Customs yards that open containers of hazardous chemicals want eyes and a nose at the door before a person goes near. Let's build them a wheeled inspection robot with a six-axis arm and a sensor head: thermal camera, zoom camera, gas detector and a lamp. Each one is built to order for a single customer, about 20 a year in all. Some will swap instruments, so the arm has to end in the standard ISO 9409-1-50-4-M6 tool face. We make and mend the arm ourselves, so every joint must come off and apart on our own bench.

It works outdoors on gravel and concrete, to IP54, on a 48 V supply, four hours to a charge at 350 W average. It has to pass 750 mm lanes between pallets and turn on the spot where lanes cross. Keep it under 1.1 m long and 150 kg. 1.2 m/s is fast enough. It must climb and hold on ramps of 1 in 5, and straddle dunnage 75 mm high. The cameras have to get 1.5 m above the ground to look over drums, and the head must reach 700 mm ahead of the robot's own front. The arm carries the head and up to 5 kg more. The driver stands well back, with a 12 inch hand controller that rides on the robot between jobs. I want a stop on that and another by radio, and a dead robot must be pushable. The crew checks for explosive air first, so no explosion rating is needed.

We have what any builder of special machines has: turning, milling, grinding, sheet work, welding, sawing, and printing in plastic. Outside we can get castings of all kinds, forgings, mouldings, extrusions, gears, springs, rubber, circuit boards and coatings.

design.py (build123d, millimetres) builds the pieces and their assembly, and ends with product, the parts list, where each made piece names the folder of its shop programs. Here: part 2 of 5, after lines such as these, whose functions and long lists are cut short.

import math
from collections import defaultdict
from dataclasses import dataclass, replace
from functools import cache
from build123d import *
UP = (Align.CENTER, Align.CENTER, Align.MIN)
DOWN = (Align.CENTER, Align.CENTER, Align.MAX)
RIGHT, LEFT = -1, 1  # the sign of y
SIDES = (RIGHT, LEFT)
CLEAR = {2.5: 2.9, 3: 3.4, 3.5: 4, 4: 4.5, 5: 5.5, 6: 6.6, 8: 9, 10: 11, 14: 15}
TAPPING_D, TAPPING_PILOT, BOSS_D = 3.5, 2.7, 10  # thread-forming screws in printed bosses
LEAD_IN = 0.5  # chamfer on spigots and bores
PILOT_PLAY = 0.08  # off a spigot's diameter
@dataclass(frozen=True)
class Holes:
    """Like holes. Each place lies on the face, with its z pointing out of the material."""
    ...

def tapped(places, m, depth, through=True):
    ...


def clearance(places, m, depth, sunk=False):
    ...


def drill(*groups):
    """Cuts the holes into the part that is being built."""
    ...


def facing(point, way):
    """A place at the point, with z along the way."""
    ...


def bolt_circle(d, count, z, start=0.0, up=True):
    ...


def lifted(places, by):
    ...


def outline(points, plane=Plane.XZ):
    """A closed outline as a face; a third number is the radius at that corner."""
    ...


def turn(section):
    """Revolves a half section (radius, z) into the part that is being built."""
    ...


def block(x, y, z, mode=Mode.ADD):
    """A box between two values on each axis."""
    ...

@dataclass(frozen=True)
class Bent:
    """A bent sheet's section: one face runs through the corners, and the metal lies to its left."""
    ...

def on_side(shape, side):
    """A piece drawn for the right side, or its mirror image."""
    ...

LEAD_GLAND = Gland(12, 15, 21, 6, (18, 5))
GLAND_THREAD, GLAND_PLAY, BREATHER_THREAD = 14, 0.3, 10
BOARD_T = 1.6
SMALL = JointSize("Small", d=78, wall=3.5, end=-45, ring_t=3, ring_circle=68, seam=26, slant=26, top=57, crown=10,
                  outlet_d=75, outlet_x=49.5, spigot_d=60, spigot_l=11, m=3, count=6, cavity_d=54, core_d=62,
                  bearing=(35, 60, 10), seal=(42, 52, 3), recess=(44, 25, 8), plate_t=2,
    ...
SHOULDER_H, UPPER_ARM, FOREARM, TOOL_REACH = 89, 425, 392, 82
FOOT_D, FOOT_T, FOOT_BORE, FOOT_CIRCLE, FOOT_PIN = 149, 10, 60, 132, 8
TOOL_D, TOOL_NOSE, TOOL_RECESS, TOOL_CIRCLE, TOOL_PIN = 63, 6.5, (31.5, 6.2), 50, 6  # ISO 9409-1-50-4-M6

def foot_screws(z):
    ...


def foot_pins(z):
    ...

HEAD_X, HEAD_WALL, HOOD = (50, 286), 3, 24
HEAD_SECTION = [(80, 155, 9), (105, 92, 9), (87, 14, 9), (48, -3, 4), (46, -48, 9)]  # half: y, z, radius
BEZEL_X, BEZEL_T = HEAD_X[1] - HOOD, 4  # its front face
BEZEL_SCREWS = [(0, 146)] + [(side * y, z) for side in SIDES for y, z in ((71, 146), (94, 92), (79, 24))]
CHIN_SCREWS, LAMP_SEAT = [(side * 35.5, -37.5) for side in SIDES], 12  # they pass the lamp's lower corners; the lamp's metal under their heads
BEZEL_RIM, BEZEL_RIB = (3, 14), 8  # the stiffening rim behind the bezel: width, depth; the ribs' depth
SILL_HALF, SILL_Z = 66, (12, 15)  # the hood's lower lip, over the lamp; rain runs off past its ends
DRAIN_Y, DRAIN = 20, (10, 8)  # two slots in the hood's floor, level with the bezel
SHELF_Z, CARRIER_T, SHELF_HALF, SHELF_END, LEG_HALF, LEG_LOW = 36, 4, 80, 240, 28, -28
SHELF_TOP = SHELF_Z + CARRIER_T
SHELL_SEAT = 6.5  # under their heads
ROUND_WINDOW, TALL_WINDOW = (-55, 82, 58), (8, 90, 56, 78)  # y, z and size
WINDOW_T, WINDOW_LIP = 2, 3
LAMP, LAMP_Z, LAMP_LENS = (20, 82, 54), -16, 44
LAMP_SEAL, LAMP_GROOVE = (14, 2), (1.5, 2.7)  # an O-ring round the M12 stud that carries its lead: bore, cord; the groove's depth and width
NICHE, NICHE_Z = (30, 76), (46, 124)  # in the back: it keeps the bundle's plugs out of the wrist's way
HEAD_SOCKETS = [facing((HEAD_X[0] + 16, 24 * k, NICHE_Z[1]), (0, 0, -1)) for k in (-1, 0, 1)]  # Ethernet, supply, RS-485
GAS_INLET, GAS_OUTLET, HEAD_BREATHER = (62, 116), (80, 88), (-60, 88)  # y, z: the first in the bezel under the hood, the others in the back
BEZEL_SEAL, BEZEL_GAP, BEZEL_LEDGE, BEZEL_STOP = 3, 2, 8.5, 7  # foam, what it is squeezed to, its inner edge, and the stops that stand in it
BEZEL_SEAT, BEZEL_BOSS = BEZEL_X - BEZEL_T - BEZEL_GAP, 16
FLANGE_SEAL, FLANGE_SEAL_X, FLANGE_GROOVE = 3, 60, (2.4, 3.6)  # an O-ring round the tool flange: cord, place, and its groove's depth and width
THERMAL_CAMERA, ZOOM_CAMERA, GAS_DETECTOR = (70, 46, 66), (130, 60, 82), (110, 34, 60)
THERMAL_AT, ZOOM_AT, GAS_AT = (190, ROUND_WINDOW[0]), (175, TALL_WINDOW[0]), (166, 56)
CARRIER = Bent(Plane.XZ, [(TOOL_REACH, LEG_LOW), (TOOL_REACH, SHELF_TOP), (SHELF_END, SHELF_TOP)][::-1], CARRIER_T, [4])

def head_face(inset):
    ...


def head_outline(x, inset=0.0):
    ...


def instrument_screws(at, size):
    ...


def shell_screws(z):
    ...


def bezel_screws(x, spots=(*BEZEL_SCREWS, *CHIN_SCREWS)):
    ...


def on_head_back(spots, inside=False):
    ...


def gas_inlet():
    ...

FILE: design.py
def make_head_shell():
    back, front = HEAD_X
    with BuildPart() as shell:
        extrude(head_outline(back), front - back, dir=(1, 0, 0))
        fillet(shell.faces().sort_by(Axis.X)[0].edges(), 2)
        extrude(head_outline(back + HEAD_WALL, HEAD_WALL), front - back, dir=(1, 0, 0), mode=Mode.SUBTRACT)
        with BuildPart():
            with Locations(*shell_screws(SHELF_Z)):
                Cylinder(7, SHELF_Z, align=UP)
            with Locations(*bezel_screws(BEZEL_SEAT)):
                Cylinder(BEZEL_BOSS / 2, 13, align=DOWN)
                Cylinder(BEZEL_STOP / 2, BEZEL_GAP, align=UP)
            extrude(head_outline(BEZEL_SEAT) - head_outline(BEZEL_SEAT, BEZEL_LEDGE), HEAD_WALL, dir=(-1, 0, 0))
            with Locations(*on_head_back([(0, 0)], inside=True)):
                Cylinder(SMALL.outlet_d / 2 + 6, FLANGE_SEAL_X + FLANGE_GROOVE[1] - back - HEAD_WALL, align=UP)
            extrude(head_outline(back, 1), front - back, dir=(1, 0, 0), mode=Mode.INTERSECT)
        for grow, mode in ((HEAD_WALL, Mode.ADD), (0, Mode.SUBTRACT)):
            with BuildSketch(Plane.YZ.offset(back)):
                with Locations((0, sum(NICHE_Z) / 2)):
                    RectangleRounded(NICHE[1] + 2 * grow, NICHE_Z[1] - NICHE_Z[0] + 2 * grow, 3 + grow)
            extrude(amount=NICHE[0] + grow, mode=mode)
        with Locations(facing((FLANGE_SEAL_X, 0, 0), (1, 0, 0))):
            Cylinder(SMALL.outlet_d / 2 + FLANGE_GROOVE[0], FLANGE_GROOVE[1], mode=Mode.SUBTRACT)
        with BuildSketch(Plane.XY.offset(HEAD_SECTION[-1][1])):
            with Locations(*[(BEZEL_X, side * DRAIN_Y) for side in SIDES]):
                RectangleRounded(*DRAIN, 2)
        extrude(amount=HEAD_WALL, mode=Mode.SUBTRACT)
        with Locations(*shell_screws(SHELF_Z - SHELL_SEAT)):
            Cylinder(4.2, SHELF_Z, align=UP, mode=Mode.SUBTRACT)
        drill(clearance(shell_screws(SHELF_Z - SHELL_SEAT), 4, SHELL_SEAT), Holes(bezel_screws(BEZEL_X - BEZEL_T), TAPPING_PILOT, 12),
              Holes(on_head_back([(0, 0)]), SMALL.outlet_d + 2, TOOL_REACH - back),
              Holes(HEAD_SOCKETS + on_head_back([GAS_OUTLET, HEAD_BREATHER]), LEAD_GLAND.d + GLAND_PLAY, HEAD_WALL))
    return shell.part


def make_bezel_seal():
    with BuildPart() as seal:
        with BuildSketch():
            add(head_face(0))
            add(head_face(BEZEL_LEDGE), mode=Mode.SUBTRACT)
            with Locations(*BEZEL_SCREWS, *CHIN_SCREWS):
                Circle(BEZEL_BOSS / 2)
                Circle(BEZEL_STOP / 2 + 0.2, mode=Mode.SUBTRACT)
            add(head_face(HEAD_WALL + 0.4), mode=Mode.INTERSECT)
        extrude(amount=BEZEL_SEAL)
    return seal.part


def lamp_stud():
    return facing((BEZEL_X, 0, LAMP_Z), (1, 0, 0))


def inside_seal(gap):
    """What lies so far inside the shell's ledge and bosses."""
    with BuildSketch() as room:
        add(head_face(BEZEL_LEDGE + gap))
        with Locations(*BEZEL_SCREWS, *CHIN_SCREWS):
            Circle(BEZEL_BOSS / 2 + gap, mode=Mode.SUBTRACT)
    return room.sketch


def make_head_bezel():
    back = BEZEL_X - BEZEL_T
    with BuildPart() as bezel:
        extrude(head_outline(back, HEAD_WALL + 0.4), BEZEL_T, dir=(1, 0, 0))
        extrude(Plane.YZ.offset(back) * (inside_seal(0.6) - inside_seal(0.6 + BEZEL_RIM[0])), BEZEL_RIM[1], dir=(-1, 0, 0))
        for y, z in (((-82, 82), (38, 42)), ((-25, -21), (40, 145))):  # ribs
            block((back - BEZEL_RIB, back), y, z)
        block((BEZEL_X, HEAD_X[1]), (-SILL_HALF, SILL_HALF), SILL_Z)
        for grow, depth in ((0.3, WINDOW_T), (-WINDOW_LIP, BEZEL_T)):
            with BuildSketch(Plane.YZ.offset(BEZEL_X)):
                with Locations(ROUND_WINDOW[:2]):
                    Circle(ROUND_WINDOW[2] / 2 + grow)
                with Locations(TALL_WINDOW[:2]):
                    RectangleRounded(TALL_WINDOW[2] + 2 * grow, TALL_WINDOW[3] + 2 * grow, 6 + grow)
            extrude(amount=-depth, mode=Mode.SUBTRACT)
        drill(clearance(bezel_screws(BEZEL_X), TAPPING_D, BEZEL_T), Holes([gas_inlet(), lamp_stud()], LEAD_GLAND.d + GLAND_PLAY, BEZEL_T))
    return bezel.part


def carrier_holes():
    flange = [facing((TOOL_REACH + CARRIER_T, 0, 0), (1, 0, 0)) * place for place in bolt_circle(TOOL_CIRCLE, 4, 0, 45)]
    under = [(x, y) for at, size in ((THERMAL_AT, THERMAL_CAMERA), (ZOOM_AT, ZOOM_CAMERA), (GAS_AT, GAS_DETECTOR)) for x, y in instrument_screws(at, size)]
    pin = Holes([facing((TOOL_REACH + CARRIER_T, 0, TOOL_CIRCLE / 2), (1, 0, 0))], TOOL_PIN + 0.2, CARRIER_T)
    ears = tapped(HEAD_SWITCH.ears() + HEAD_RELAY.ears(), 4, CARRIER_T)
    return clearance(flange, 6, CARRIER_T), clearance([facing((x, y, SHELF_Z), (0, 0, -1)) for x, y in under], 4, CARRIER_T), pin, ears, tapped(shell_screws(SHELF_Z), 4, CARRIER_T)


def make_head_carrier():
    with BuildPart() as carrier:
        extrude(CARRIER.section(), SHELF_HALF, both=True)
        for side in SIDES:
            block((0, TOOL_REACH + 12), (side * LEG_HALF, side * 2 * SHELF_HALF), (LEG_LOW, SHELF_TOP), Mode.SUBTRACT)
        drill(*carrier_holes())
    return carrier.part


def instrument(size, lens_d=0, lens_z=0, lens_l=0):
    """A cased instrument that stands on z = 0, with two M4 threads underneath and a lens toward +x."""
    with BuildPart() as case:
        Box(*size, align=UP)
        fillet(case.edges().filter_by(Axis.X), 4)
        if lens_d:
            with Locations(facing((size[0] / 2, 0, lens_z), (1, 0, 0))):
                Cylinder(lens_d / 2, lens_l, align=UP)
        drill(Holes([facing((x, y, 0), (0, 0, -1)) for x, y in instrument_screws((0, 0), size)], 4, 8))
    return case.part


def make_thermal_camera():
    return instrument(THERMAL_CAMERA, 42, ROUND_WINDOW[1] - SHELF_TOP, 30)


def make_zoom_camera():
    return instrument(ZOOM_CAMERA, 50, TALL_WINDOW[1] - SHELF_TOP, 15)


def make_gas_detector():
    return instrument(GAS_DETECTOR)


def make_thermal_window():
    with BuildPart() as pane:
        Cylinder(ROUND_WINDOW[2] / 2, WINDOW_T, align=UP)
    return pane.part


def make_camera_window():
    with BuildPart() as pane:
        with BuildSketch():
            RectangleRounded(*TALL_WINDOW[2:], 6)
        extrude(amount=WINDOW_T)
    return pane.part


def make_head_lamp():
    with BuildPart() as lamp:
        block((BEZEL_X, BEZEL_X + LAMP[0]), (-LAMP[1] / 2, LAMP[1] / 2), (LAMP_Z - LAMP[2] / 2, LAMP_Z + LAMP[2] / 2))
        fillet(lamp.edges().filter_by(Axis.X), 5)
        with Locations(lamp_stud()):
            Cylinder(LEAD_GLAND.d / 2, BREATHER_THREAD, align=DOWN)
        with BuildSketch(Plane(lamp_stud())):
            Circle((sum(LAMP_SEAL) + LAMP_GROOVE[1]) / 2)
            Circle((sum(LAMP_SEAL) - LAMP_GROOVE[1]) / 2, mode=Mode.SUBTRACT)
        extrude(amount=LAMP_GROOVE[0], mode=Mode.SUBTRACT)
        corners = bezel_screws(BEZEL_X + LAMP[0], CHIN_SCREWS)
        drill(clearance(corners, TAPPING_D, LAMP[0]), Holes(corners, 7.4, LAMP[0] - LAMP_SEAT), Holes(lifted([lamp_stud()], LAMP[0]), LAMP_LENS, 4))
    return lamp.part


def make_head_lamp_lens():
    with BuildPart() as lens:
        turn([(0, -4), (LAMP_LENS / 2, -4), (LAMP_LENS / 2, 0), (LAMP_LENS / 3, 2), (0, 2)])
    return lens.part


# ---------------------------------------------------------------- body covers

CHAIN_PITCH = 12.7  # 08B
AXLE_X, AXLE_Z = 22 * CHAIN_PITCH, 177.5
DECK_Z, DECK_T, WALL, LEDGE_T = 530, 4, 4, 4
BODY_Y, PANEL_Y, EDGE_R, BAND = 277, 275, 30, 36  # over the lips; over the panels' fields
BODY_FRONT, BODY_REAR, DECK_REAR, REAR_KNEE, REAR_LOW = 436, -447, -272, 345, 300
DECK_HALF, LEDGE_Y = 243.5, 200
SEAMS, SEAM_GAP = (-105, 218), 1
ARCH_R, SKIRT_Z = 188, 220
FLARE_ROWS = [(250, 226), (277, 224), (305, 220), (315, 192)]  # y, radius about the axles
FLARE_SLOPE, FLARE_TIP, FLARE_NOSE = 23.3, (-452, 272), (398, 310, 350)  # rise between the arches; rear end; front end block
PANEL_SCREW_Z, PANEL_SCREW_X = 433, [-132 + 101.5 * k for k in range(5)]
DECK_SCREW_Y, BRIGHT_SCREW_X = 211, -118
SUNK_SCREW_X = (-245, 20, 115, 150, 263, 318, 392)  # black and flush, most of them under the pedestal's covers
SLOPE = math.degrees(math.atan2(DECK_Z - REAR_KNEE, DECK_REAR - BODY_REAR))
SLOPE_PLANE = Pos(DECK_REAR, 0, DECK_Z) * Rot(0, -SLOPE, 0)  # x runs up the rear slope, z out of it
SLOPE_SCREW = -190  # ties a rear panel to the rear cover
CORNER_SCREW = (222, 340)  # y, z: ties a front insert's outer corner to the side panel


def body_outline(y, inset=0.0):
    face = outline([(BODY_REAR, 100), (BODY_FRONT, 100), (BODY_FRONT, DECK_Z), (DECK_REAR, DECK_Z), (BODY_REAR, REAR_KNEE, 45)], Plane.XY)
    return Plane.XZ.offset(y) * (Face(face.outer_wire().offset_2d(-inset, Kind.INTERSECTION)) if inset else face)


def body_slab(inset, y):
    with BuildPart() as slab:
        extrude(body_outline(LEDGE_Y, inset), y - LEDGE_Y, dir=(0, -1, 0))
        rim = slab.faces().sort_by(Axis.Y)[0].edges()
        fillet([edge for edge in rim if edge.center().Z > 150], EDGE_R - inset)
    return slab.part


def flare_outline(y, r):
    """Round the rear wheel, then up a tangent and round the front wheel."""
    a = math.radians(FLARE_SLOPE)
    rear, front, normal, along = Vector(-AXLE_X, AXLE_Z), Vector(AXLE_X, AXLE_Z), Vector(-math.sin(a), math.cos(a)), Vector(math.cos(a), math.sin(a))
    touch = front + normal * r
    off = (touch - rear).dot(normal)
    vee = rear + normal * off + along * math.sqrt(r * r - off * off)
    edges = [Edge.make_three_point_arc(rear - (r, 0), rear + (0, r), vee), Edge.make_line(vee, touch),
             Edge.make_three_point_arc(touch, front + (0, r), front + (r, 0)), Edge.make_line(front + (r, 0), rear - (r, 0))]
    return Plane.XZ.offset(y) * Wire(edges)


def flare_slab(inset):
    with BuildPart() as slab:
        add(Solid.make_loft([flare_outline(y - inset * (k > 1), r - inset) for k, (y, r) in enumerate(FLARE_ROWS)], ruled=True))
        x, low, high = FLARE_NOSE
        nose = [(-FLARE_ROWS[0][0], low - 20), (inset - FLARE_ROWS[3][0] + 1, low - 20), (inset - FLARE_ROWS[3][0] + 1, low), (inset - FLARE_ROWS[2][0], high - inset), (-FLARE_ROWS[0][0], high - inset)]
        extrude(outline(nose, Plane.YZ.offset(x + inset)), 60, dir=(1, 0, 0))
        block((FLARE_TIP[0] + inset, BODY_FRONT - 1 - inset), (-400, 0), (0, DECK_Z), Mode.INTERSECT)
    return slab.part


def panel_screws(side, y=PANEL_Y):
    return [facing((x, side * y, PANEL_SCREW_Z), (0, side, 0)) for x in PANEL_SCREW_X]


def deck_screws(side, z=DECK_Z, row=(BRIGHT_SCREW_X, *SUNK_SCREW_X)):
    return [Pos(x, side * DECK_SCREW_Y, z) for x in row]


def slope_screws(side, below=0.0):
    return [SLOPE_PLANE * Pos(SLOPE_SCREW, side * 225, -below)]


@cache
def side_shell():
    """The whole right flank, before it is parted at the seams."""
    with BuildPart() as shell:
        add(body_slab(0, BODY_Y))
        extrude(body_outline(PANEL_Y, BAND), BODY_Y, dir=(0, -1, 0), mode=Mode.SUBTRACT)
        add(flare_slab(0))
        add([body_slab(WALL, PANEL_Y - WALL), flare_slab(WALL)], mode=Mode.SUBTRACT)
        split(bisect_by=Plane.XZ.offset(DECK_HALF + 0.5), keep=Keep.TOP)
        with BuildPart():  # the ledge that carries the deck and the rear cover
            extrude(body_outline(LEDGE_Y, DECK_T), DECK_HALF + 6 - LEDGE_Y, dir=(0, -1, 0))
            extrude(body_outline(LEDGE_Y, DECK_T + LEDGE_T), BODY_Y, dir=(0, -1, 0), mode=Mode.SUBTRACT)
            block((2 * BODY_REAR, TUB_X - 1), (-400, 0), (REAR_LOW, DECK_Z), Mode.INTERSECT)
            with Locations(*slope_screws(RIGHT, DECK_T)):
                Cylinder(BOSS_D / 2, 12, align=DOWN)
        with BuildPart():  # the lug behind the front insert's corner
            along, up = (TUB_X - 12, TUB_X), (CORNER_SCREW[1] - 6, CORNER_SCREW[1] + 6)
            block(along, (-400, 0), up)
            add(flare_slab(0), mode=Mode.INTERSECT)
            block(along, (-PANEL_Y, 6 - CORNER_SCREW[0]), up)
        with Locations(*[facing((x, 0, AXLE_Z), (0, -1, 0)) for x in (-AXLE_X, AXLE_X)]):
            Cylinder(ARCH_R, 400, align=UP, mode=Mode.SUBTRACT)
        block((-500, 500), (-400, 0), (0, SKIRT_Z), Mode.SUBTRACT)
        block((-500, -AXLE_X), (-400, 0), (0, FLARE_TIP[1]), Mode.SUBTRACT)
        block((AXLE_X, 500), (-400, 0), (0, FASCIA_LOW + 20), Mode.SUBTRACT)
        block((AXLE_X, 500), (-400, -BODY_Y - 0.5), (0, FLARE_NOSE[1]), Mode.SUBTRACT)
        drill(clearance(panel_screws(RIGHT), 4, WALL, sunk=True), clearance(deck_screws(RIGHT, DECK_Z - DECK_T), 4, LEDGE_T),
              Holes(slope_screws(RIGHT, DECK_T) + fascia_screws(corner_screw(RIGHT), TUB_X), TAPPING_PILOT, 12))
    return shell.part


@cache
def make_side_panel(bay, side):
    """Bay 0 is the rear one."""
    ends = (-500, *SEAMS, 500)
    with BuildPart() as panel:
        add(on_side(side_shell(), side))
        block((ends[bay] + SEAM_GAP / 2, ends[bay + 1] - SEAM_GAP / 2), (-400, 400), (0, 600), Mode.INTERSECT)
    return panel.part


J1_X, PEDESTAL_Z, PEDESTAL_Y, ARM_HOLE = 208, 690, 226, 160
PEDESTAL_PLAN = [(20, 174, 20), (-54, 208, 5), (-54, PEDESTAL_Y, 7), (327, PEDESTAL_Y, 14), (361, 108, 5), (370, 104, 6), (382, 88, 9)]  # half, from the wing's tip forward
RECESS_END = (112, 40, 10)  # the pendant lies in a vee between the wings
WING_R = 16  # along a wing's outer edge
WING = [(-60, -PEDESTAL_Y, DECK_Z), (139, -PEDESTAL_Y, PEDESTAL_Z), (112, -36, PEDESTAL_Z)]  # three points of a wing's slope
PEDESTAL_SCREW_Z, PEDESTAL_SCREW_X, PEDESTAL_TOP_SCREWS = 581, [112 + 60 * k for k in range(4)], (160, 277)
BUNDLE_EXIT = facing((SEAMS[1], PEDESTAL_Y - WALL, 640), (0, 1, 0))  # in the left flank, below and outside the shoulder's sweep
BUNDLE_HOLE, BUNDLE_NOTCH = 28, 36  # in the bracket, for a grommet that passes the plugs; half in each cover


def wing_section(inset):
    """Square to a wing's outer edge: all that lies under its slope and inside its flank."""
    edge = Vector(WING[1]) - WING[0]
    plane = Plane(WING[0], x_dir=(0, 1, 0), z_dir=edge)
    inward = plane.to_local_coords(Vector(WING[2]))
    fall, far = inward.Y / inward.X, 2 * PEDESTAL_Y
    crest = inset * (fall - math.hypot(1, fall))
    return outline([(inset, crest, WING_R - inset), (inset, -far), (inset + far, -far), (inset + far, crest + far * fall)], plane)


def pedestal_body(inset):
    half = [RECESS_END, *PEDESTAL_PLAN]
    plan = outline([*half, *((x, -y, r) for x, y, r in half[::-1])], Plane.XY)
    with BuildPart() as body:
        extrude(Plane.XY.offset(DECK_Z - inset) * (Face(plan.outer_wire().offset_2d(-inset)) if inset else plan), PEDESTAL_Z - DECK_Z, dir=(0, 0, 1))
        if not inset:
            fillet(body.faces().sort_by(Axis.Z)[-1].edges(), 4)
        extrude(wing_section(inset), 2 * PEDESTAL_Z, both=True, mode=Mode.INTERSECT)
        split(bisect_by=Plane.XZ, keep=Keep.TOP)
    return body.part


def pedestal_screws(side, inset=0.0):
    low = [facing((x, side * (PEDESTAL_Y - inset), PEDESTAL_SCREW_Z), (0, side, 0)) for x in PEDESTAL_SCREW_X]
    return low + [Pos(x, side * 204, PEDESTAL_Z - inset) for x in PEDESTAL_TOP_SCREWS]


@cache
def pedestal_shell():
    with BuildPart() as shell:
        add(pedestal_body(0))
        add(pedestal_body(WALL), mode=Mode.SUBTRACT)
        drill(Holes([Pos(J1_X, 0, PEDESTAL_Z)], ARM_HOLE, 2 * WALL), clearance(pedestal_screws(RIGHT), 4, WALL, sunk=True))
    return shell.part


@cache
def make_pedestal_cover(front, side):
    """Parted on the centre line too, to fit the printer"""
    seam = SEAMS[1] + SEAM_GAP * (0.5 if front else -0.5)
    with BuildPart() as cover:
        add(on_side(pedestal_shell(), side))
        block((seam, 500 if front else -500), (side * 0.2, side * 400), (0, 800), Mode.INTERSECT)
        if side == LEFT:
            drill(Holes(lifted([BUNDLE_EXIT], WALL), BUNDLE_NOTCH, WALL))
    return cover.part


NOSE_X, NOSE_TOP, NOSE_CROWN = (382.5, 422), 688, 36
NOSE_HALF = (84, 62)  # at the back and at the front
NOSE_PAD, NOSE_PAD_Z = (9, 44, 14), (540, 624)  # the raised pad on its face: height, half width, crown; from, to
NOSE_SCREWS = [(389, side * 40) for side in SIDES]


def nose_body(inset):
    back, front = NOSE_X[0] - inset, NOSE_X[1] - inset
    with BuildPart() as nose:
        extrude(outline([(back, DECK_Z - inset), (front, DECK_Z - inset), (front, NOSE_TOP - inset, NOSE_CROWN - inset), (back, NOSE_TOP - inset)]), NOSE_HALF[0], both=True)
        plan = [(NOSE_X[0] - 5, NOSE_HALF[0] - inset), (NOSE_X[0] + 8, NOSE_HALF[0] - inset), (NOSE_X[1] + 1, NOSE_HALF[1] - inset * 1.2)]
        extrude(outline([*plan, *((x, -y) for x, y in plan[::-1])], Plane.XY), NOSE_TOP, dir=(0, 0, 1), mode=Mode.INTERSECT)
        (proud, half, crown), low, high = NOSE_PAD, NOSE_PAD_Z[0] + inset, NOSE_PAD_Z[1] - inset
        extrude(outline([(front - crown, low), (front + proud, low), (front + proud, high, crown - inset), (front - crown, high)]), half - inset, both=True)
    return nose.part


def nose_screws(z):
    return [facing((x, y, z), (0, 0, -1)) for x, y in NOSE_SCREWS]


def make_nose():
    with BuildPart() as nose:
        add(nose_body(0))
        add(nose_body(3), mode=Mode.SUBTRACT)
        for x, y in NOSE_SCREWS:
            block((x - 6, NOSE_X[1] - 2), (y - 6, y + 6), (DECK_Z, DECK_Z + 14))
        drill(Holes(nose_screws(DECK_Z), TAPPING_PILOT, 13))
    return nose.part


TUB_X = 405
FASCIA_LOW, FASCIA_TOP, CENTRE_HALF = 270, DECK_Z - DECK_T, 100
FASCIA_ROWS = [(FASCIA_LOW, 466, 482), (350, 470, 486), (440, 460, 468), (FASCIA_TOP, 436, 437)]  # z; x at the centre panel's edge and on the centre line
FASCIA_SCREWS = [(y, z) for y in (70, 160) for z in (300, 490)]  # the centre panel's and an insert's
VEE_WINDOW, VEE_PLANE = [(-66, 67), (0, 0), (66, 67)], Pos(461, 0, 456) * Rot(0, -20, 0) * Location(Plane.YZ)  # a flat pane; its outer face, from its tip
BUMPER = [(0, 386), (92, 428), (92, 450), (0, 412)]  # half of the chevron: y, z
BUMPER_X = (501, 474)  # at its tip and at its ends
BUMPER_SCREWS = [(side * 40, 417) for side in SIDES]


@cache
def fascia_body(inset):
    """The bulging front, or what lies so far under its face."""
    wires = []
    for z, edge, centre in FASCIA_ROWS:
        half = [(TUB_X - inset, DECK_HALF + inset), (BODY_FRONT - inset, DECK_HALF + inset), (edge - inset, CENTRE_HALF)]
        wires.append(Wire.make_polygon([(x, y, z) for x, y in (*half, (centre - inset, 0), *((x, -y) for x, y in half[::-1]))]))
    return Solid.make_loft(wires)


def fascia_screws(places, x):
    return [facing((x, y, z), (1, 0, 0)) for y, z in places]


def fascia_piece(y, screws, more_bosses=()):
    """A hollow slice of the front, on bosses that stand on the tub's front wall."""
    with BuildPart() as piece:
        add(fascia_body(WALL))
        block((0, 600), (y[0] + 3, y[1] - 3), (FASCIA_LOW + 3, FASCIA_TOP - 3), Mode.INTERSECT)
        with Locations(*fascia_screws([*screws, *more_bosses], TUB_X - 5)):
            Cylinder(8, 100, align=UP, mode=Mode.SUBTRACT)
    with BuildPart() as shell:
        add(fascia_body(0))
        block((0, 600), y, (0, 600), Mode.INTERSECT)
        add(piece.part, mode=Mode.SUBTRACT)
        with Locations(*fascia_screws(screws, TUB_X + 4)):
            Cylinder(4.3, 100, align=UP, mode=Mode.SUBTRACT)
        drill(clearance(fascia_screws(screws, TUB_X + 4), 4, 4))
    return shell.part


def front_panel_screws():
    return [(side * y, z) for side in SIDES for y, z in FASCIA_SCREWS[:2]]


def insert_screws(side):
    return [(side * y, z) for y, z in FASCIA_SCREWS[2:]]


def corner_screw(side):
    return [(side * CORNER_SCREW[0], CORNER_SCREW[1])]


def vee_face(grow):
    return Face(outline(VEE_WINDOW, Plane.XY).outer_wire().offset_2d(grow, Kind.INTERSECTION))


def vee_prism(grow, depth):
    """From a depth behind the pane's face, out through the fascia."""
    return VEE_PLANE * Pos(0, 0, -depth) * Solid.extrude(vee_face(grow), (0, 0, depth + 10))


BUMPER_SEAT = 452  # where the bumper's screws bear

def make_front_panel():
    with BuildPart() as panel:
        add(fascia_piece((0.3 - CENTRE_HALF, CENTRE_HALF - 0.3), front_panel_screws(), BUMPER_SCREWS))
        with Locations(*fascia_screws(BUMPER_SCREWS, BUMPER_SEAT)):
            Cylinder(8.5, 60, align=DOWN, mode=Mode.SUBTRACT)
        with BuildPart():  # the pane's seat
            add(vee_prism(3, WINDOW_T + 3))
            add(fascia_body(1), mode=Mode.INTERSECT)
        add([vee_prism(-6, 2 * WALL), vee_prism(0.3, WINDOW_T)], mode=Mode.SUBTRACT)
        drill(clearance(fascia_screws(BUMPER_SCREWS, BUMPER_X[0]), TAPPING_D, BUMPER_X[0] - BUMPER_SEAT))
    return panel.part


@cache
def make_front_insert(side):
    with BuildPart() as insert:
        add(fascia_piece(sorted((side * (CENTRE_HALF + 0.3), side * (DECK_HALF - 0.1))), insert_screws(side) + corner_screw(side)))
        with Locations(facing((AXLE_X, side * (TUB_Y + 8), AXLE_Z), (0, side, 0))):  # room for the tyre
            Cylinder(ARCH_R - 3, TYRE_W, align=UP, mode=Mode.SUBTRACT)
    return insert.part


def make_front_window():
    with BuildPart() as pane:
        extrude(outline([(*corner, 1) for corner in VEE_WINDOW], Plane.XY), WINDOW_T, dir=(0, 0, 1))
    return pane.part


def make_bumper():
    chevron = [*BUMPER, *((-y, z) for y, z in BUMPER[2:0:-1])]
    with BuildPart() as bumper:
        extrude(outline(chevron, Plane.YZ.offset(BODY_FRONT)), BUMPER_X[0] - BODY_FRONT, dir=(1, 0, 0))
        plan = [(BODY_FRONT, -CENTRE_HALF), (BUMPER_X[1], -CENTRE_HALF), (BUMPER_X[0], -15), (BUMPER_X[0], 15), (BUMPER_X[1], CENTRE_HALF), (BODY_FRONT, CENTRE_HALF)]
        extrude(outline(plan, Plane.XY), DECK_Z, dir=(0, 0, 1), mode=Mode.INTERSECT)
        add(fascia_body(0), mode=Mode.SUBTRACT)
        drill(Holes(fascia_screws(BUMPER_SCREWS, BUMPER_SEAT + 34), TAPPING_PILOT, 34))
    return bumper.part


PENDANT, PENDANT_R, SCREEN = (205, 334, 24), 12, (160, 245)
PENDANT_AT = Pos(-199, 0, 579) * Rot(0, 7, 0) * Pos(PENDANT[0] / 2, 0, 0)  # the middle of its face
SCREEN_Y, STOP_BUTTON_AT, RESET_KEY_AT = -18, (20, 134), (-40, 134)
PENDANT_PEGS, PEG = [(-50, side * 75) for side in SIDES], (14, 12, 14)  # the pendant lifts off two pegs: root, tip, height
CRADLE_X, CRADLE_HALF, HORN_Z, HORN_W = (-230, -108), 185, 568, 46
CRADLE_WALL, WEDGE_FRONT = 4, -60  # the wedge reaches past the pendant's middle
CRADLE_SCREWS = [(x, side * 165) for x in (-215, -185) for side in SIDES]


def pendant_block(grow, above=0.0):
    with BuildPart() as case:
        with BuildSketch(Plane.XY.offset(above)):
            RectangleRounded(PENDANT[0] + 2 * grow, PENDANT[1] + 2 * grow, PENDANT_R + grow)
        extrude(amount=-(PENDANT[2] + above))
    return case.part


def pendant_pegs():
    return [facing((x, y, -PENDANT[2]), (0, 0, -1)) for x, y in PENDANT_PEGS]


def make_teach_pendant():
    with BuildPart() as case:
        add(pendant_block(0))
        fillet(case.faces().sort_by(Axis.Z)[-1].edges(), 4)
        chamfer(case.faces().sort_by(Axis.Z)[0].edges(), 8)
        with Locations((0, SCREEN_Y, 0)):
            Box(*SCREEN, 2, align=DOWN, mode=Mode.SUBTRACT)
        with Locations(*[(x, side * PENDANT[1] / 2, -13) for x in (-75, -22, 31) for side in SIDES]):
            Box(9, 6, 9, mode=Mode.SUBTRACT)
        with Locations(RESET_KEY_AT):
            Cylinder(8, 1.5, align=UP)
        drill(Holes(pendant_pegs(), PEG[0] + 0.6, PEG[2] + 1))
    return case.part


def make_pendant_screen():
    with BuildPart() as screen:
        with Locations((0, SCREEN_Y, -2)):
            Box(SCREEN[0] - 2.4, SCREEN[1] - 2.4, 1, align=UP)
    return screen.part


def make_stop_collar():
    with BuildPart() as collar:
        turn([(0, 0), (19, 0), (15, 8), (0, 8)])
    return collar.part


def make_emergency_stop_button():
    with BuildPart() as button:
        turn([(0, 8), (12, 8), (12, 12), (19, 13), (19, 21, 3), (12, 26), (0, 26)])
    return button.part


def cradle_screws(z):
    return [facing((x, y, z), (0, 0, -1)) for x, y in CRADLE_SCREWS]


def make_pendant_cradle():
    """Two horns behind the pendant's corners, and a hollow wedge with two pegs between them."""
    (rear, front), inner = CRADLE_X, CRADLE_HALF - HORN_W
    with BuildPart() as cradle:
        block((rear + 32, WEDGE_FRONT), (-inner, inner), (DECK_Z, HORN_Z - 14))
        with BuildPart(mode=Mode.SUBTRACT):
            block((rear + 32 + CRADLE_WALL, WEDGE_FRONT - CRADLE_WALL), (CRADLE_WALL - inner, inner - CRADLE_WALL), (DECK_Z, HORN_Z - 14 - CRADLE_WALL))
            split(bisect_by=Plane(PENDANT_AT * Pos(0, 0, -PENDANT[2] - CRADLE_WALL)), keep=Keep.BOTTOM)
        horn = [(rear, DECK_Z), (front, DECK_Z), (front, DECK_Z + 6), (-160, DECK_Z + 10, 30), (-194, HORN_Z - 15, 12), (-204, HORN_Z, 8), (rear + 5, HORN_Z, 9)]
        for side in SIDES:
            extrude(outline(horn, Plane.XZ.offset(-side * CRADLE_HALF)), HORN_W, dir=(0, -side, 0))
        add(PENDANT_AT * pendant_block(0.4, 40), mode=Mode.SUBTRACT)
        with Locations(*[PENDANT_AT * place for place in pendant_pegs()]):
            Cone(PEG[1] / 2, PEG[0] / 2, PEG[2], align=DOWN)
        drill(Holes(cradle_screws(DECK_Z), TAPPING_PILOT, 11))
    return cradle.part


POD_HALF, POD_SECTION = 45, [(-262, 490), (-262, 532), (-319, 532, 4), (-313, 508, 4), (-298, 490)]
POD_SCREWS = [(-14, side * 30) for side in SIDES]


def pod_screws(below):
    return [SLOPE_PLANE * Pos(x, y, -below) * Rot(180, 0, 0) for x, y in POD_SCREWS]


def make_tail_pod():
    with BuildPart() as pod:
        extrude(outline(POD_SECTION), POD_HALF, both=True)
        chamfer(pod.faces().filter_by(Plane.XZ).edges(), 3)
        split(bisect_by=Plane(SLOPE_PLANE), keep=Keep.TOP)
        split(bisect_by=Plane.YZ.offset(DECK_REAR - 2), keep=Keep.BOTTOM)
        drill(Holes(pod_screws(0), TAPPING_PILOT, 10))
    return pod.part



TUB_T, TUB_Y, BELLY_Z, BELLY_X, CHIN_Z = 4, 176, 90, 335, 200  # TUB_Y: inside
RAIL_Z, RAIL_LOW, RAIL_REAR = DECK_Z - DECK_T - LEDGE_T, 418, -255  # the sides fold out under the deck and down behind the panels

# The tub is welded tight, roof and all. Rain that passes the covers runs off the roof. A filter fan and the walls carry off the 160 W lost inside, at 12 K.
ROOF_Z, ROOF_HEM = 510, 335  # its top, and where it meets the rear wall
HATCH_STANDOFF, SEAL_T, SEAL_W, HATCH_HALF = (8, 6, 5), 12, 21, 171  # the M4 standoffs stop a lid when its foam has given a third
ROOF_DEPTH = DECK_T + HATCH_STANDOFF[0]  # under the rear cover's face
CREST = (DECK_REAR + (ROOF_DEPTH - (DECK_Z - ROOF_Z) * math.cos(math.radians(SLOPE))) / math.sin(math.radians(SLOPE)), ROOF_Z)
EAVES = (-TUB_X, ROOF_Z - (TUB_X + CREST[0]) * math.tan(math.radians(SLOPE)))
TUB_BREATHER = facing((-TUB_X, 0, 312), (-1, 0, 0))  # behind the rear cover's skirt

BAY_Y, BAY_TOP = 102, 270
BAR, BAR_X, BAR_HOLES = 20, (-375, -215, -5, 215, 343), (135, 18)
ROOF_PORTS = [(215, 135), (202, 112), (228, 112), (215, 89)]  # between the pedestal's beams
TUB_SOCKETS, TUB_GLANDS = ([Pos(x, side * y, ROOF_Z) for x, y in ports] for side, ports in ((LEFT, ROOF_PORTS[:3]), (RIGHT, ROOF_PORTS)))
VENT_X, VENT_Z, VENT_CUT, VENT_FLANGE, VENT_SCREWS = {RIGHT: 70, LEFT: -262}, 360, 92, (114, 4), 102  # fan and outlet, behind the side panels
FAN_DEPTH, OUTLET_DEPTH = 42, 16
TRAY_Z, TRAY_T, TRAY_HALF = BAY_TOP + BAR, 4, 148
BEAM, BEAM_SPREAD = (40, 30), 60  # the bars under the pedestal
COLUMN, COLUMN_TOP = (140, 5), (166, 15)
ARM_Z, ARM_LEAD_HOLE = 671, 50
UNIT_BOLTS, UNIT_FLANGE, UNIT_COLLAR, AXLE_HOLE = 99, 14, 33.7, 40  # UCFL205
WHEEL_TEETH, MOTOR_TEETH, SHORT_LINKS, LONG_LINKS = 20, 15, 52, 108
GEARBOX, GEARBOX_BOLTS, GEARBOX_PILOT = (90, 80), 70, 60
TAKE_UP = 7  # slots of gearmotor and rear axle: 1% of the long chain's length, and more than one cranked link takes out
# A bearing unit's two bolts draw a steel nut plate against the wall: 29 kN each at 80 N m, or 42 MPa on the sheet round a slot; the plate's thread bears 100 kN.
NUT_PLATE, NUT_PLATE_T, NUT_PLATE_GAP, NUT_PLATE_LINK = (130, 30), 10, 66, (50, 44)  # over the ears; the gap for a sprocket's hub; the link under it: length, depth
# A jack screw ahead of each rear nut plate sets the long chain, and bears its pull without help from friction.
JACK_SCREW, JACK_OFFSET, JACK_BLOCK_X, JACK_BLOCK_H = (8, 35), 8, -200, 30  # size; its axis from the wall; the welded block that it runs in
SLIDER_X, SLIDER, SLIDER_SCREWS = -170, (70, 36, 26), (-14, 14)  # keeps the long chain's lower run off the belly
BELLY = Bent(Plane.XZ, [(-TUB_X, ROOF_HEM), (-TUB_X, CHIN_Z), (-BELLY_X, BELLY_Z), (BELLY_X, BELLY_Z), (TUB_X, CHIN_Z), (TUB_X, ROOF_Z - TUB_T)], TUB_T, [4] * 4)
ROOF = Bent(Plane.XZ, [(TUB_X, ROOF_Z), CREST, EAVES, (-TUB_X, ROOF_HEM)], TUB_T, [4] * 2)
VALANCE = Bent(Plane.XZ, [(TUB_X, FASCIA_LOW - 2), (TUB_X, CHIN_Z), (TUB_X - 42, CHIN_Z - 66)], DECK_T, [8])
REAR_COVER = Bent(Plane.XZ, [tuple((SLOPE_PLANE * Pos(-2.5, 0, 0)).position)[::2], (BODY_REAR, REAR_KNEE), (BODY_REAR, REAR_LOW)], DECK_T, [42])


def pitch_radius(teeth):
    return CHAIN_PITCH / 2 / math.sin(math.pi / teeth)


def centre_distance(n1, n2, links):
    centres = links * CHAIN_PITCH / 2
    for _ in range(20):
        a = math.asin((pitch_radius(n1) - pitch_radius(n2)) / centres)
        centres = (links - n1 * (0.5 + a / math.pi) - n2 * (0.5 - a / math.pi)) * CHAIN_PITCH / 2 / math.cos(a)
    return centres


MOTOR_X = AXLE_X - centre_distance(WHEEL_TEETH, MOTOR_TEETH, SHORT_LINKS)
CHAIN_HIGH, CHAIN_WIDE = 11.8, 17
SLIDER_Z = AXLE_Z - pitch_radius(WHEEL_TEETH) - CHAIN_HIGH / 2 - SLIDER[2] / 2


@dataclass(frozen=True)
class Unit:
    """A bought case; its mounting is drawn as a screw ear at each end"""

    size: tuple
    place: Location
    side_ears: bool = False  # on its long sides instead

    def ears(self, z=0.0):
        return [self.place * Rot(0, 0, 90 * self.side_ears) * Pos(end * (self.size[self.side_ears] / 2 + EAR / 2), 0, z) for end in (-1, 1)]

    def plug(self, along=0.0, out=0.0):
        """A point on its row of plugs, which runs from -1 to 1."""
        return tuple((self.place * Pos(along * self.size[0] / 5, 0, self.size[2] + PLUG_H + out)).position)


EAR, EAR_T, PLUG_H = 12, 2, 4
TRAY_TOP = TRAY_Z + TRAY_T
CROSSWISE = Rot(0, 0, 90)


def on_tub_wall(side, x, z):
    return Location(Plane((x, side * TUB_Y, z), x_dir=(1, 0, 0), z_dir=(0, -side, 0)))


WHEEL_DRIVERS = {side: Unit((140, 95, 35), on_tub_wall(side, -95, 350)) for side in SIDES}
CONVERTERS = {side: Unit((110, 70, 30), on_tub_wall(side, -95, 455)) for side in SIDES}
MAIN_FUSE, CHARGING_FUSE = (Unit((80, 30, 30), on_tub_wall(side, -225, 440)) for side in SIDES)
ARM_CONTROLLER = Unit((176, 140, 80), Pos(-297, -48, TRAY_TOP) * CROSSWISE)
COMPUTER = Unit((120, 92, 60), Pos(-297, 101, TRAY_TOP))
BOARD_FUSE = Unit(MAIN_FUSE.size, on_tub_wall(RIGHT, 50, 465))  # just under the main hatch
# The front tray and all on it lie in one row under the front hatch: each unit lifts straight out, and a straight driver reaches every screw and terminal.
FRONT_X, FRONT_TRAY_L = BAR_X[4], 76
CONTACTORS = [Unit((44, 44, 58), Pos(FRONT_X, y, TRAY_TOP)) for y in (-25, 23)]
SAFETY_RELAY = Unit((95, 45, 70), Pos(FRONT_X, 99, TRAY_TOP) * CROSSWISE, side_ears=True)
ROUTER = Unit((100, 56, 30), Pos(332, 0, DECK_Z) * CROSSWISE)
DRIVE_CAMERA = Unit((40, 30, 28), Location(Plane((TUB_X, 0, 492), x_dir=(0, 1, 0), z_dir=(1, 0, 0))))
RADIO_STOP = Unit((70, 40, 30), Pos(310, -125, DECK_Z) * CROSSWISE)
PENDANT_RECEIVER = Unit(RADIO_STOP.size, Pos(310, 125, DECK_Z) * CROSSWISE)
HEAD_RELAY, HEAD_SWITCH = (Unit((32, 24, 30), Pos(x, -51, SHELF_TOP) * CROSSWISE) for x in (112, 140))  # on the head's shelf
POWER_BOARD, POWER_BOARD_AT, POWER_BOARD_INSET = (96, 72), Pos(FRONT_X, -98.5, TRAY_TOP) * CROSSWISE, 5
BATTERY, BATTERY_X = (186, 198, 270), -110
STRAP_T, STRAP_HALF = 2, 30
PANEL_UNITS = [SLOPE_PLANE * Pos(-105, 125, 0), SLOPE_PLANE * Pos(-130, 55, 0), SLOPE_PLANE * Pos(-95, -40, 0)]  # isolator, charging socket, brake release
PANEL_BARREL, PANEL_NUT = 22, (28, 5)


@dataclass(frozen=True)
class Hatch:
    """An opening in the roof, with a foam seal round it."""

    place: Location  # its middle, on the roof's outer face
    length: float  # over the seal
    rows: int  # of screws
    between: tuple = (0,)  # y of the inner screws in the first and last row

    def screws(self, z=0.0):
        along, across = [(self.length - SEAL_W) * (k / (self.rows - 1) - 0.5) for k in range(self.rows)], HATCH_HALF - SEAL_W / 2
        return [Pos(x, side * across, z) for x in along for side in SIDES] + [Pos(x, y, z) for x in (along[0], along[-1]) for y in self.between]

    def placed_screws(self, z=0.0):
        return [self.place * screw for screw in self.screws(z)]

    def face(self, inset=0.0):
        x, y = self.length / 2 - inset, HATCH_HALF - inset
        return outline([(x, y, 8), (-x, y, 8), (-x, -y, 8), (x, -y, 8)], Plane.XY)


# over the battery, the wheel drives and the fuses; over the contactors, safety relay and power board; and, shut by the rear cover, over the computers
MAIN_HATCH, FRONT_HATCH = Hatch(Pos(-66, 0, ROOF_Z), 390, 3), Hatch(Pos(FRONT_X, 0, ROOF_Z), 120, 2)
REAR_HATCH = Hatch(SLOPE_PLANE * Pos(-111, 0, -ROOF_DEPTH), 176, 2, (-55, 55))
HATCHES = {"Main": MAIN_HATCH, "Front": FRONT_HATCH, "Rear": REAR_HATCH}


def tub_side_sheet(side):
    corners = [(TUB_Y, BELLY_Z), (TUB_Y, RAIL_Z), (PANEL_Y - WALL, RAIL_Z), (PANEL_Y - WALL, RAIL_LOW)]
    return Bent(Plane.YZ, [(side * y, z) for y, z in corners][::-side], TUB_T, [4, 32][::-side])


def wall_openings():
    """What the axles and their bearing units need in a wall; a unit's flange covers its slots at every setting."""
    with BuildSketch() as openings:
        for along, d in ((0, AXLE_HOLE), (-UNIT_BOLTS / 2, CLEAR[14]), (UNIT_BOLTS / 2, CLEAR[14])):
            with Locations((along + AXLE_X, AXLE_Z)):
                Circle(d / 2)
            with Locations((along - AXLE_X - TAKE_UP / 2, AXLE_Z)):
                SlotCenterToCenter(TAKE_UP, d)
    return openings.sketch


def vent_place(side):
    return Location(Plane((VENT_X[side], side * (TUB_Y + TUB_T), VENT_Z), x_dir=(-side, 0, 0), z_dir=(0, side, 0)))


def vent_screws(z):
    return [Pos(u * VENT_SCREWS / 2, v * VENT_SCREWS / 2, z) for u in (-1, 1) for v in (-1, 1)]


def tub_side_taps(side):
    return (tapped(panel_screws(side, PANEL_Y - WALL) + [vent_place(side) * screw for screw in vent_screws(0)], 4, TUB_T), tapped(deck_screws(side, RAIL_Z), 4, TUB_T),
            tapped(WHEEL_DRIVERS[side].ears() + CONVERTERS[side].ears() + (MAIN_FUSE.ears() + BOARD_FUSE.ears() if side == RIGHT else CHARGING_FUSE.ears()), 4, TUB_T))


@cache
def make_tub_side(side):
    with BuildPart() as wall:
        extrude(tub_side_sheet(side).section(), TUB_X, both=True)
        with BuildSketch(Plane.XZ):
            bends = [(*corner, BELLY.radii[0] + TUB_T) for corner in (CREST, EAVES, *BELLY.corners[1:-1])]
            add(outline([*bends, (TUB_X, RAIL_Z), (RAIL_REAR, RAIL_Z), (RAIL_REAR, ROOF_Z)], Plane.XY))
            add(wall_openings(), mode=Mode.SUBTRACT)
            with Locations(*[(SLIDER_X + x, SLIDER_Z) for x in SLIDER_SCREWS]):
                Circle(CLEAR[6] / 2, mode=Mode.SUBTRACT)
            with Locations((VENT_X[side], VENT_Z)):
                RectangleRounded(VENT_CUT, VENT_CUT, 5, mode=Mode.SUBTRACT)
        extrude(amount=BODY_Y, both=True, mode=Mode.INTERSECT)
        block((-TUB_X, RAIL_REAR), (side * (TUB_Y + 10), side * BODY_Y), (RAIL_LOW, RAIL_Z), Mode.SUBTRACT)
        drill(*tub_side_taps(side))
    return wall.part


def valance_screws(x):
    return [facing((x, side * 140, 240), (1, 0, 0)) for side in SIDES]


def belly_taps():
    fascia = fascia_screws(front_panel_screws() + insert_screws(RIGHT) + insert_screws(LEFT), TUB_X)
    return tapped(fascia + valance_screws(TUB_X) + DRIVE_CAMERA.ears(), 4, TUB_T)


def make_tub_belly():
    with BuildPart() as belly:
        extrude(BELLY.section(), TUB_Y, both=True)
        drill(belly_taps(), Holes([DRIVE_CAMERA.place], 12, TUB_T), Holes([TUB_BREATHER], LEAD_GLAND.d + GLAND_PLAY, TUB_T))
    return belly.part


def roof_taps():
    return tapped([place for hatch in HATCHES.values() for place in hatch.placed_screws()], 4, TUB_T)


def make_tub_roof():
    with BuildPart() as roof:
        extrude(ROOF.section(), TUB_Y, both=True)
        for hatch in HATCHES.values():
            extrude(hatch.place * hatch.face(SEAL_W), TUB_T, both=True, mode=Mode.SUBTRACT)
        drill(roof_taps(), Holes([Pos(J1_X, 0, ROOF_Z)], ARM_LEAD_HOLE, TUB_T), Holes(TUB_SOCKETS + TUB_GLANDS, LEAD_GLAND.d + GLAND_PLAY, TUB_T))
    return roof.part


def make_hatch_seal(hatch):
    with BuildPart() as seal:
        extrude(hatch.face() - hatch.face(SEAL_W), SEAL_T, dir=(0, 0, 1))
        drill(Holes(hatch.screws(SEAL_T), 8.6, SEAL_T))
    return seal.part


def make_hatch_lid(hatch):
    with BuildPart() as lid:
        extrude(hatch.face(-1), TUB_T, dir=(0, 0, 1))
        drill(clearance(hatch.screws(TUB_T), 4, TUB_T))
    return lid.part


def gearbox_bolts():
    return [(u * GEARBOX_BOLTS / 2, v * GEARBOX_BOLTS / 2) for u in (-1, 1) for v in (-1, 1)]


@cache
def make_bay_wall():
    end, knee, floor = TUB_X - TUB_T, BELLY_X - 2.5, BELLY_Z + TUB_T
    half = [(knee, floor, 6), (end, CHIN_Z + 1.7, 6), (end, BAY_TOP)]
    with BuildPart() as wall:
        with BuildSketch():
            add(outline([*half, *((-p[0], *p[1:]) for p in half[::-1])], Plane.XY))
            add(wall_openings(), mode=Mode.SUBTRACT)
            with Locations((MOTOR_X - TAKE_UP / 2, AXLE_Z)):
                SlotCenterToCenter(TAKE_UP, GEARBOX_PILOT + 0.5, mode=Mode.SUBTRACT)
                with Locations(*gearbox_bolts()):
                    SlotCenterToCenter(TAKE_UP, CLEAR[8], mode=Mode.SUBTRACT)
        extrude(amount=TUB_T)
    return wall.part


def cross_bar_taps():
    return tapped([Pos(0, side * y, BAR) for y in BAR_HOLES for side in SIDES], 4, 12, through=False)


@cache
def make_cross_bar():
    with BuildPart() as bar:
        Box(BAR, 2 * TUB_Y, BAR, align=UP)
        drill(cross_bar_taps())
    return bar.part


def jack_block_tap():
    return tapped([facing((BAR / 2, JACK_OFFSET - BAR / 2, 0), (1, 0, 0))], JACK_SCREW[0], BAR)


@cache
def make_jack_block():
    """Its face toward -y is welded to a wall of the chain bay."""
    with BuildPart() as lug:
        Box(BAR, BAR, JACK_BLOCK_H)
        drill(jack_block_tap())
    return lug.part


@cache
def make_pedestal_beam():
    with BuildPart() as beam:
        Box(BEAM[0], 2 * TUB_Y, BEAM[1], align=DOWN)
    return beam.part


COLUMN_L, COLUMN_R = ARM_Z - COLUMN_TOP[1] - ROOF_Z, 8


def make_pedestal_column():
    with BuildPart() as column:
        with BuildSketch():
            RectangleRounded(COLUMN[0], COLUMN[0], COLUMN_R)
            RectangleRounded(COLUMN[0] - 2 * COLUMN[1], COLUMN[0] - 2 * COLUMN[1], COLUMN_R - COLUMN[1], mode=Mode.SUBTRACT)
        extrude(amount=COLUMN_L)
    return column.part


PIN_DEPTH = 8


def top_plate_holes():
    return tapped(foot_screws(0), 8, COLUMN_TOP[1]), Holes(foot_pins(0), FOOT_PIN, PIN_DEPTH, reamed=True, through=False)


def make_pedestal_top():
    with BuildPart() as plate:
        with BuildSketch():
            RectangleRounded(COLUMN_TOP[0], COLUMN_TOP[0], 14)
            Circle(ARM_LEAD_HOLE / 2, mode=Mode.SUBTRACT)
        extrude(amount=-COLUMN_TOP[1])
        drill(*top_plate_holes())
    return plate.part


def tray_screws(front, z):
    spots = [(FRONT_X, y) for y in BAR_HOLES] if front else [(x, BAR_HOLES[0]) for x in BAR_X[:2]]
    return [Pos(x, side * y, z) for x, y in spots for side in SIDES]


def strap_screws(x, z):
    return [Pos(x, side * BAR_HOLES[1], z) for side in SIDES]


def power_board_holes(z):
    return [Pos(u * (POWER_BOARD[0] / 2 - POWER_BOARD_INSET), v * (POWER_BOARD[1] / 2 - POWER_BOARD_INSET), z) for u in (-1, 1) for v in (-1, 1)]


def tray_holes(front):
    """Those that are drilled after cutting."""
    units = [*CONTACTORS, SAFETY_RELAY] if front else [ARM_CONTROLLER, COMPUTER]
    more = [tapped([POWER_BOARD_AT * place for place in power_board_holes(0)], 3, TRAY_T), clearance(tray_screws(True, TRAY_TOP), 4, TRAY_T, sunk=True)]
    return [tapped([ear for unit in units for ear in unit.ears()], 4, TRAY_T)] + more * front


@cache
def make_tray(front):
    ends = (FRONT_X - FRONT_TRAY_L / 2, FRONT_X + FRONT_TRAY_L / 2) if front else (BAR_X[0] - BAR / 2, BAR_X[1] + BAR / 2)
    with BuildPart() as tray:
        block(ends, (-TRAY_HALF, TRAY_HALF), (TRAY_Z, TRAY_TOP))
        fillet(tray.edges().filter_by(Axis.Z), 7 if front else 5)
        drill(*tray_holes(front))
        if not front:
            drill(clearance(tray_screws(False, TRAY_TOP) + strap_screws(BAR_X[1], TRAY_TOP), 4, TRAY_T))
    return tray.part


BATTERY_TOP, STRAP_PAD = BELLY_Z + TUB_T + BATTERY[2], 3  # the foam pad over it is squeezed to this
GUIDE = (160, 60, 2.5)  # a bevelled strip on each bay wall leads it in, with 0.5 of play
STRAP_LEGS = (BAR_X[1] + BAR / 2 + 1.8, BAR_X[2] - BAR / 2 - 1.8)
STRAP = Bent(Plane.XZ, [(BAR_X[1] - 9, TRAY_TOP), (STRAP_LEGS[0], TRAY_TOP), (STRAP_LEGS[0], BATTERY_TOP + STRAP_PAD),
                        (STRAP_LEGS[1], BATTERY_TOP + STRAP_PAD), (STRAP_LEGS[1], TRAY_Z), (BAR_X[2] + 9, TRAY_Z)], STRAP_T, [2] * 4)


def make_battery_strap():
    with BuildPart() as strap:
        extrude(STRAP.section(), STRAP_HALF, both=True)
        drill(clearance(strap_screws(BAR_X[1], TRAY_TOP + STRAP_T) + strap_screws(BAR_X[2], TRAY_Z + STRAP_T), 4, STRAP_T))
    return strap.part


def make_battery_pad():
    with BuildPart() as pad:
        with BuildSketch():
            RectangleRounded(BATTERY[0] - 16, 2 * STRAP_HALF, 5)
        extrude(amount=STRAP_PAD + 1)
    return pad.part


@cache
def make_battery_guide():
    length, width, thick = GUIDE
    with BuildPart() as guide:
        extrude(outline([(-thick / 2, 0), (length, 0), (length, thick), (thick / 2, thick)]), width / 2, both=True)
    return guide.part


DECK_JOINTS = (132, 281)  # mostly under the pedestal's covers, so that the decks over the hatches come off with the arm in place
DECK_ENDS, SIDE_DECK_Y = (DECK_REAR + 0.5, SEAMS[0], *DECK_JOINTS, BODY_FRONT + SEAM_GAP / 2), 152
REAR_DECK, MAIN_DECK, SIDE_DECK, FRONT_DECK = range(4)
BRACKET_SCREWS = [(x, 175) for x in SUNK_SCREW_X[3:5]]


def bracket_sheet(side):
    y, top = PEDESTAL_Y - WALL, PEDESTAL_Z - WALL
    return Bent(Plane.YZ, [(side * u, z) for u, z in ((y - 34, top), (y, top), (y, DECK_Z), (y - 57, DECK_Z))][::-side], DECK_T, [4, 4])


def bracket_screws(side, z):
    return [Pos(x, side * y, z) for x, y in BRACKET_SCREWS]


def bracket_taps(side):
    return tapped(pedestal_screws(side, WALL), 4, DECK_T)


@cache
def make_cover_bracket(side):
    rear, front, knee = DECK_JOINTS[0] + 3, DECK_JOINTS[1] - 3, DECK_Z + 24
    with BuildPart() as bracket:
        extrude(bracket_sheet(side).section(), TUB_X, dir=(1, 0, 0))
        flank = [(rear, knee), (rear, DECK_Z), (front, DECK_Z), (front, knee), (305, knee + 12), (305, PEDESTAL_Z), (148, PEDESTAL_Z), (148, 668), (100, 630), (100, knee + 12)]
        extrude(outline(flank), BODY_Y, both=True, mode=Mode.INTERSECT)
        drill(bracket_taps(side), clearance(bracket_screws(side, DECK_Z + DECK_T), 4, DECK_T))
        if side == LEFT:
            drill(Holes([BUNDLE_EXIT], BUNDLE_HOLE, DECK_T))
    return bracket.part


def deck_holes(bay):
    """Those that are drilled after cutting."""
    row = [x for x in SUNK_SCREW_X if DECK_ENDS[bay] < x < DECK_ENDS[bay + 1]]
    sunk = clearance([place for side in (SIDES[:1] if bay == SIDE_DECK else SIDES) for place in deck_screws(side, row=row)], 4, DECK_T, sunk=True)
    taps = {SIDE_DECK: bracket_screws(RIGHT, DECK_Z), FRONT_DECK: ROUTER.ears() + RADIO_STOP.ears() + PENDANT_RECEIVER.ears()}
    return [sunk, tapped(taps[bay], 4, DECK_T)] if bay in taps else [sunk]


@cache
def make_deck(bay):
    """The side deck is drawn for the right side, and turned round for the left."""
    with BuildPart() as deck:
        block((DECK_ENDS[bay] + SEAM_GAP / 2, DECK_ENDS[bay + 1] - SEAM_GAP / 2), (-DECK_HALF, -SIDE_DECK_Y if bay == SIDE_DECK else DECK_HALF), (DECK_Z - DECK_T, DECK_Z))
        fillet(deck.edges().filter_by(Axis.Z), 1.5)
        drill(*deck_holes(bay))
        if bay == REAR_DECK:
            drill(clearance(bright_screws(), 4, DECK_T), clearance(cradle_screws(DECK_Z - DECK_T), TAPPING_D, DECK_T))
        if bay == FRONT_DECK:
            drill(clearance(nose_screws(DECK_Z - DECK_T), TAPPING_D, DECK_T))
    return deck.part


def bright_screws():
    return [place for side in SIDES for place in deck_screws(side, row=[BRIGHT_SCREW_X])]


def make_rear_cover():
    with BuildPart() as cover:
        extrude(REAR_COVER.section(), DECK_HALF, both=True)
        drill(clearance(slope_screws(RIGHT) + slope_screws(LEFT) + pod_screws(DECK_T), TAPPING_D, DECK_T),
              clearance(REAR_HATCH.placed_screws(ROOF_DEPTH), 4, DECK_T), Holes(PANEL_UNITS, PANEL_BARREL + 0.4, DECK_T))
    return cover.part


def make_valance():
    with BuildPart() as valance:
        extrude(VALANCE.section(), TUB_Y + TUB_T, both=True)
        drill(clearance(valance_screws(TUB_X + DECK_T), 4, DECK_T))
    return valance.part


def make_power_board():
    with BuildPart() as board:
        Box(*POWER_BOARD, BOARD_T, align=UP)
        fillet(board.edges().filter_by(Axis.Z), 3)
        drill(Holes(power_board_holes(BOARD_T), 3.2, BOARD_T))
    return board.part


# ---------------------------------------------------------------- wheels and their drive
# On an axle z runs outward from the robot's centre line, and the keys lie on +x.

AXLE_D, AXLE_START, AXLE_END, HUB_SEAT_D, HUB_SEAT_Z = 25, 62, 266.5, 22, 222
AXLE_KEY, HUB_KEY = (8, 7, 70), (6, 6, 36)  # DIN 6885
AXLE_KEY_Z, HUB_KEY_Z, KEYWAY = 141, 244, (4, 3.5)  # their middles; depth in the axle
SHORT_CHAIN_Z, LONG_CHAIN_Z = 130.5, 151.5  # the clips of their connecting links face away from each other
ROLLER, TOOTH_T, SPROCKET_L = 8.51, 7.2, 25
HUB_BOSS, HUB_FLANGE, HUB_PILOT, HUB_END = 46, (114, 14), 58, 268  # the rim passes over the hub disc
WHEEL_CIRCLE, WHEEL_BOLT_ANGLE, RIM_Z, RIM_T = 90, 12, 260, 3
DISC_D, DISC_T, DISC_HOLES = 56, 5, (38, 4, 4)
TYRE_D, TYRE_W, TYRE_MID, TREAD, LUGS = 355, 140, 262, 8, 22  # 145/70-6
KEY_ANGLES = (72, 108)  # front and rear, up from forward


def axle_section():
    r, seat, c = AXLE_D / 2, (HUB_SEAT_D - PILOT_PLAY) / 2, 1
    return [(0, AXLE_START), (r - c, AXLE_START), (r, AXLE_START + c), (r, HUB_SEAT_Z), (seat, HUB_SEAT_Z), (seat, AXLE_END - c), (seat - c, AXLE_END), (0, AXLE_END)]


def axle_tap():
    return tapped([Pos(0, 0, AXLE_END)], 8, 20, through=False)


def axle_keyways():
    """Floor's distance from the axis, width, from, to. The long one runs out, so that its key slides in from the end."""
    return [(AXLE_D / 2 - KEYWAY[0], AXLE_KEY[0], AXLE_START - AXLE_KEY[0], AXLE_KEY_Z + AXLE_KEY[2] / 2),
            (HUB_SEAT_D / 2 - KEYWAY[1], HUB_KEY[0], HUB_KEY_Z - HUB_KEY[2] / 2, HUB_KEY_Z + HUB_KEY[2] / 2)]


@cache
def make_axle():
    with BuildPart() as axle:
        turn(axle_section())
        for floor, width, start, end in axle_keyways():
            with BuildSketch(Plane.YZ.offset(floor)):
                with Locations((0, (start + end) / 2)):
                    SlotOverall(end - start, width, rotation=90)
            extrude(amount=AXLE_D, mode=Mode.SUBTRACT)
        drill(axle_tap())
    return axle.part


HUB_KEYWAY = HUB_SEAT_D / 2 + 2.8


def wheel_hub_section():
    bore, boss, flange, pilot, c = HUB_SEAT_D / 2, HUB_BOSS / 2, HUB_FLANGE[0] / 2, HUB_PILOT / 2 - 0.1, LEAD_IN
    back = RIM_Z - HUB_FLANGE[1]
    return [(bore + c, HUB_SEAT_Z), (boss, HUB_SEAT_Z), (boss, back - 3), (boss + 3, back), (flange, back), (flange, RIM_Z - 1), (flange - 1, RIM_Z), (pilot, RIM_Z),
            (pilot, HUB_END - 1), (pilot - 1, HUB_END), (bore, HUB_END), (bore, HUB_SEAT_Z + c)]


def wheel_bolts(z):
    return bolt_circle(WHEEL_CIRCLE, 3, z, WHEEL_BOLT_ANGLE)


def wheel_hub_taps():
    return tapped(wheel_bolts(RIM_Z), 10, HUB_FLANGE[1])


@cache
def make_wheel_hub():
    with BuildPart() as hub:
        turn(wheel_hub_section())
        block((0, HUB_KEYWAY), (-HUB_KEY[0] / 2, HUB_KEY[0] / 2), (HUB_SEAT_Z, HUB_END), Mode.SUBTRACT)
        drill(wheel_hub_taps())
    return hub.part


def hub_disc_section():
    return [(CLEAR[8] / 2, 0), (DISC_D / 2, 0), (DISC_D / 2, DISC_T - 1), (DISC_D / 2 - 1, DISC_T), (CLEAR[8] / 2, DISC_T)]


def hub_disc_holes():
    return Holes(bolt_circle(DISC_HOLES[0], DISC_HOLES[1], DISC_T), DISC_HOLES[2], DISC_T)


@cache
def make_hub_disc():
    with BuildPart() as disc:
        turn(hub_disc_section())
        drill(hub_disc_holes())
    return disc.part


@cache
def make_rim():  # 6 inch, pressed in two halves
    face = [(87, 60), (84, 60), (80, 55), (74, 52), (74, 36), (69, 31), (69, 21), (63, 16), (63, 5), (59, 1)]  # radius, and z from the tyre's middle
    back = [(59, -2), (61, -6), (61, -18), (73, -30), (73, -52), (80, -55), (84, -60), (87, -60)]
    bead = [(87, -57), (83, -54), (76, -51), (76, -29), (64, -17), (65.5, 15), (71.5, 20), (71.5, 30), (76, 35), (76, 51), (83, 54), (87, 57)]
    web = [(HUB_PILOT / 2, RIM_Z + RIM_T - TYRE_MID), (HUB_PILOT / 2, RIM_Z - TYRE_MID)]
    with BuildPart() as rim:
        turn([(r, TYRE_MID + z) for r, z in (*face, *web, *back, *bead)])
        drill(clearance(wheel_bolts(RIM_Z + RIM_T), 10, RIM_T))
    return rim.part
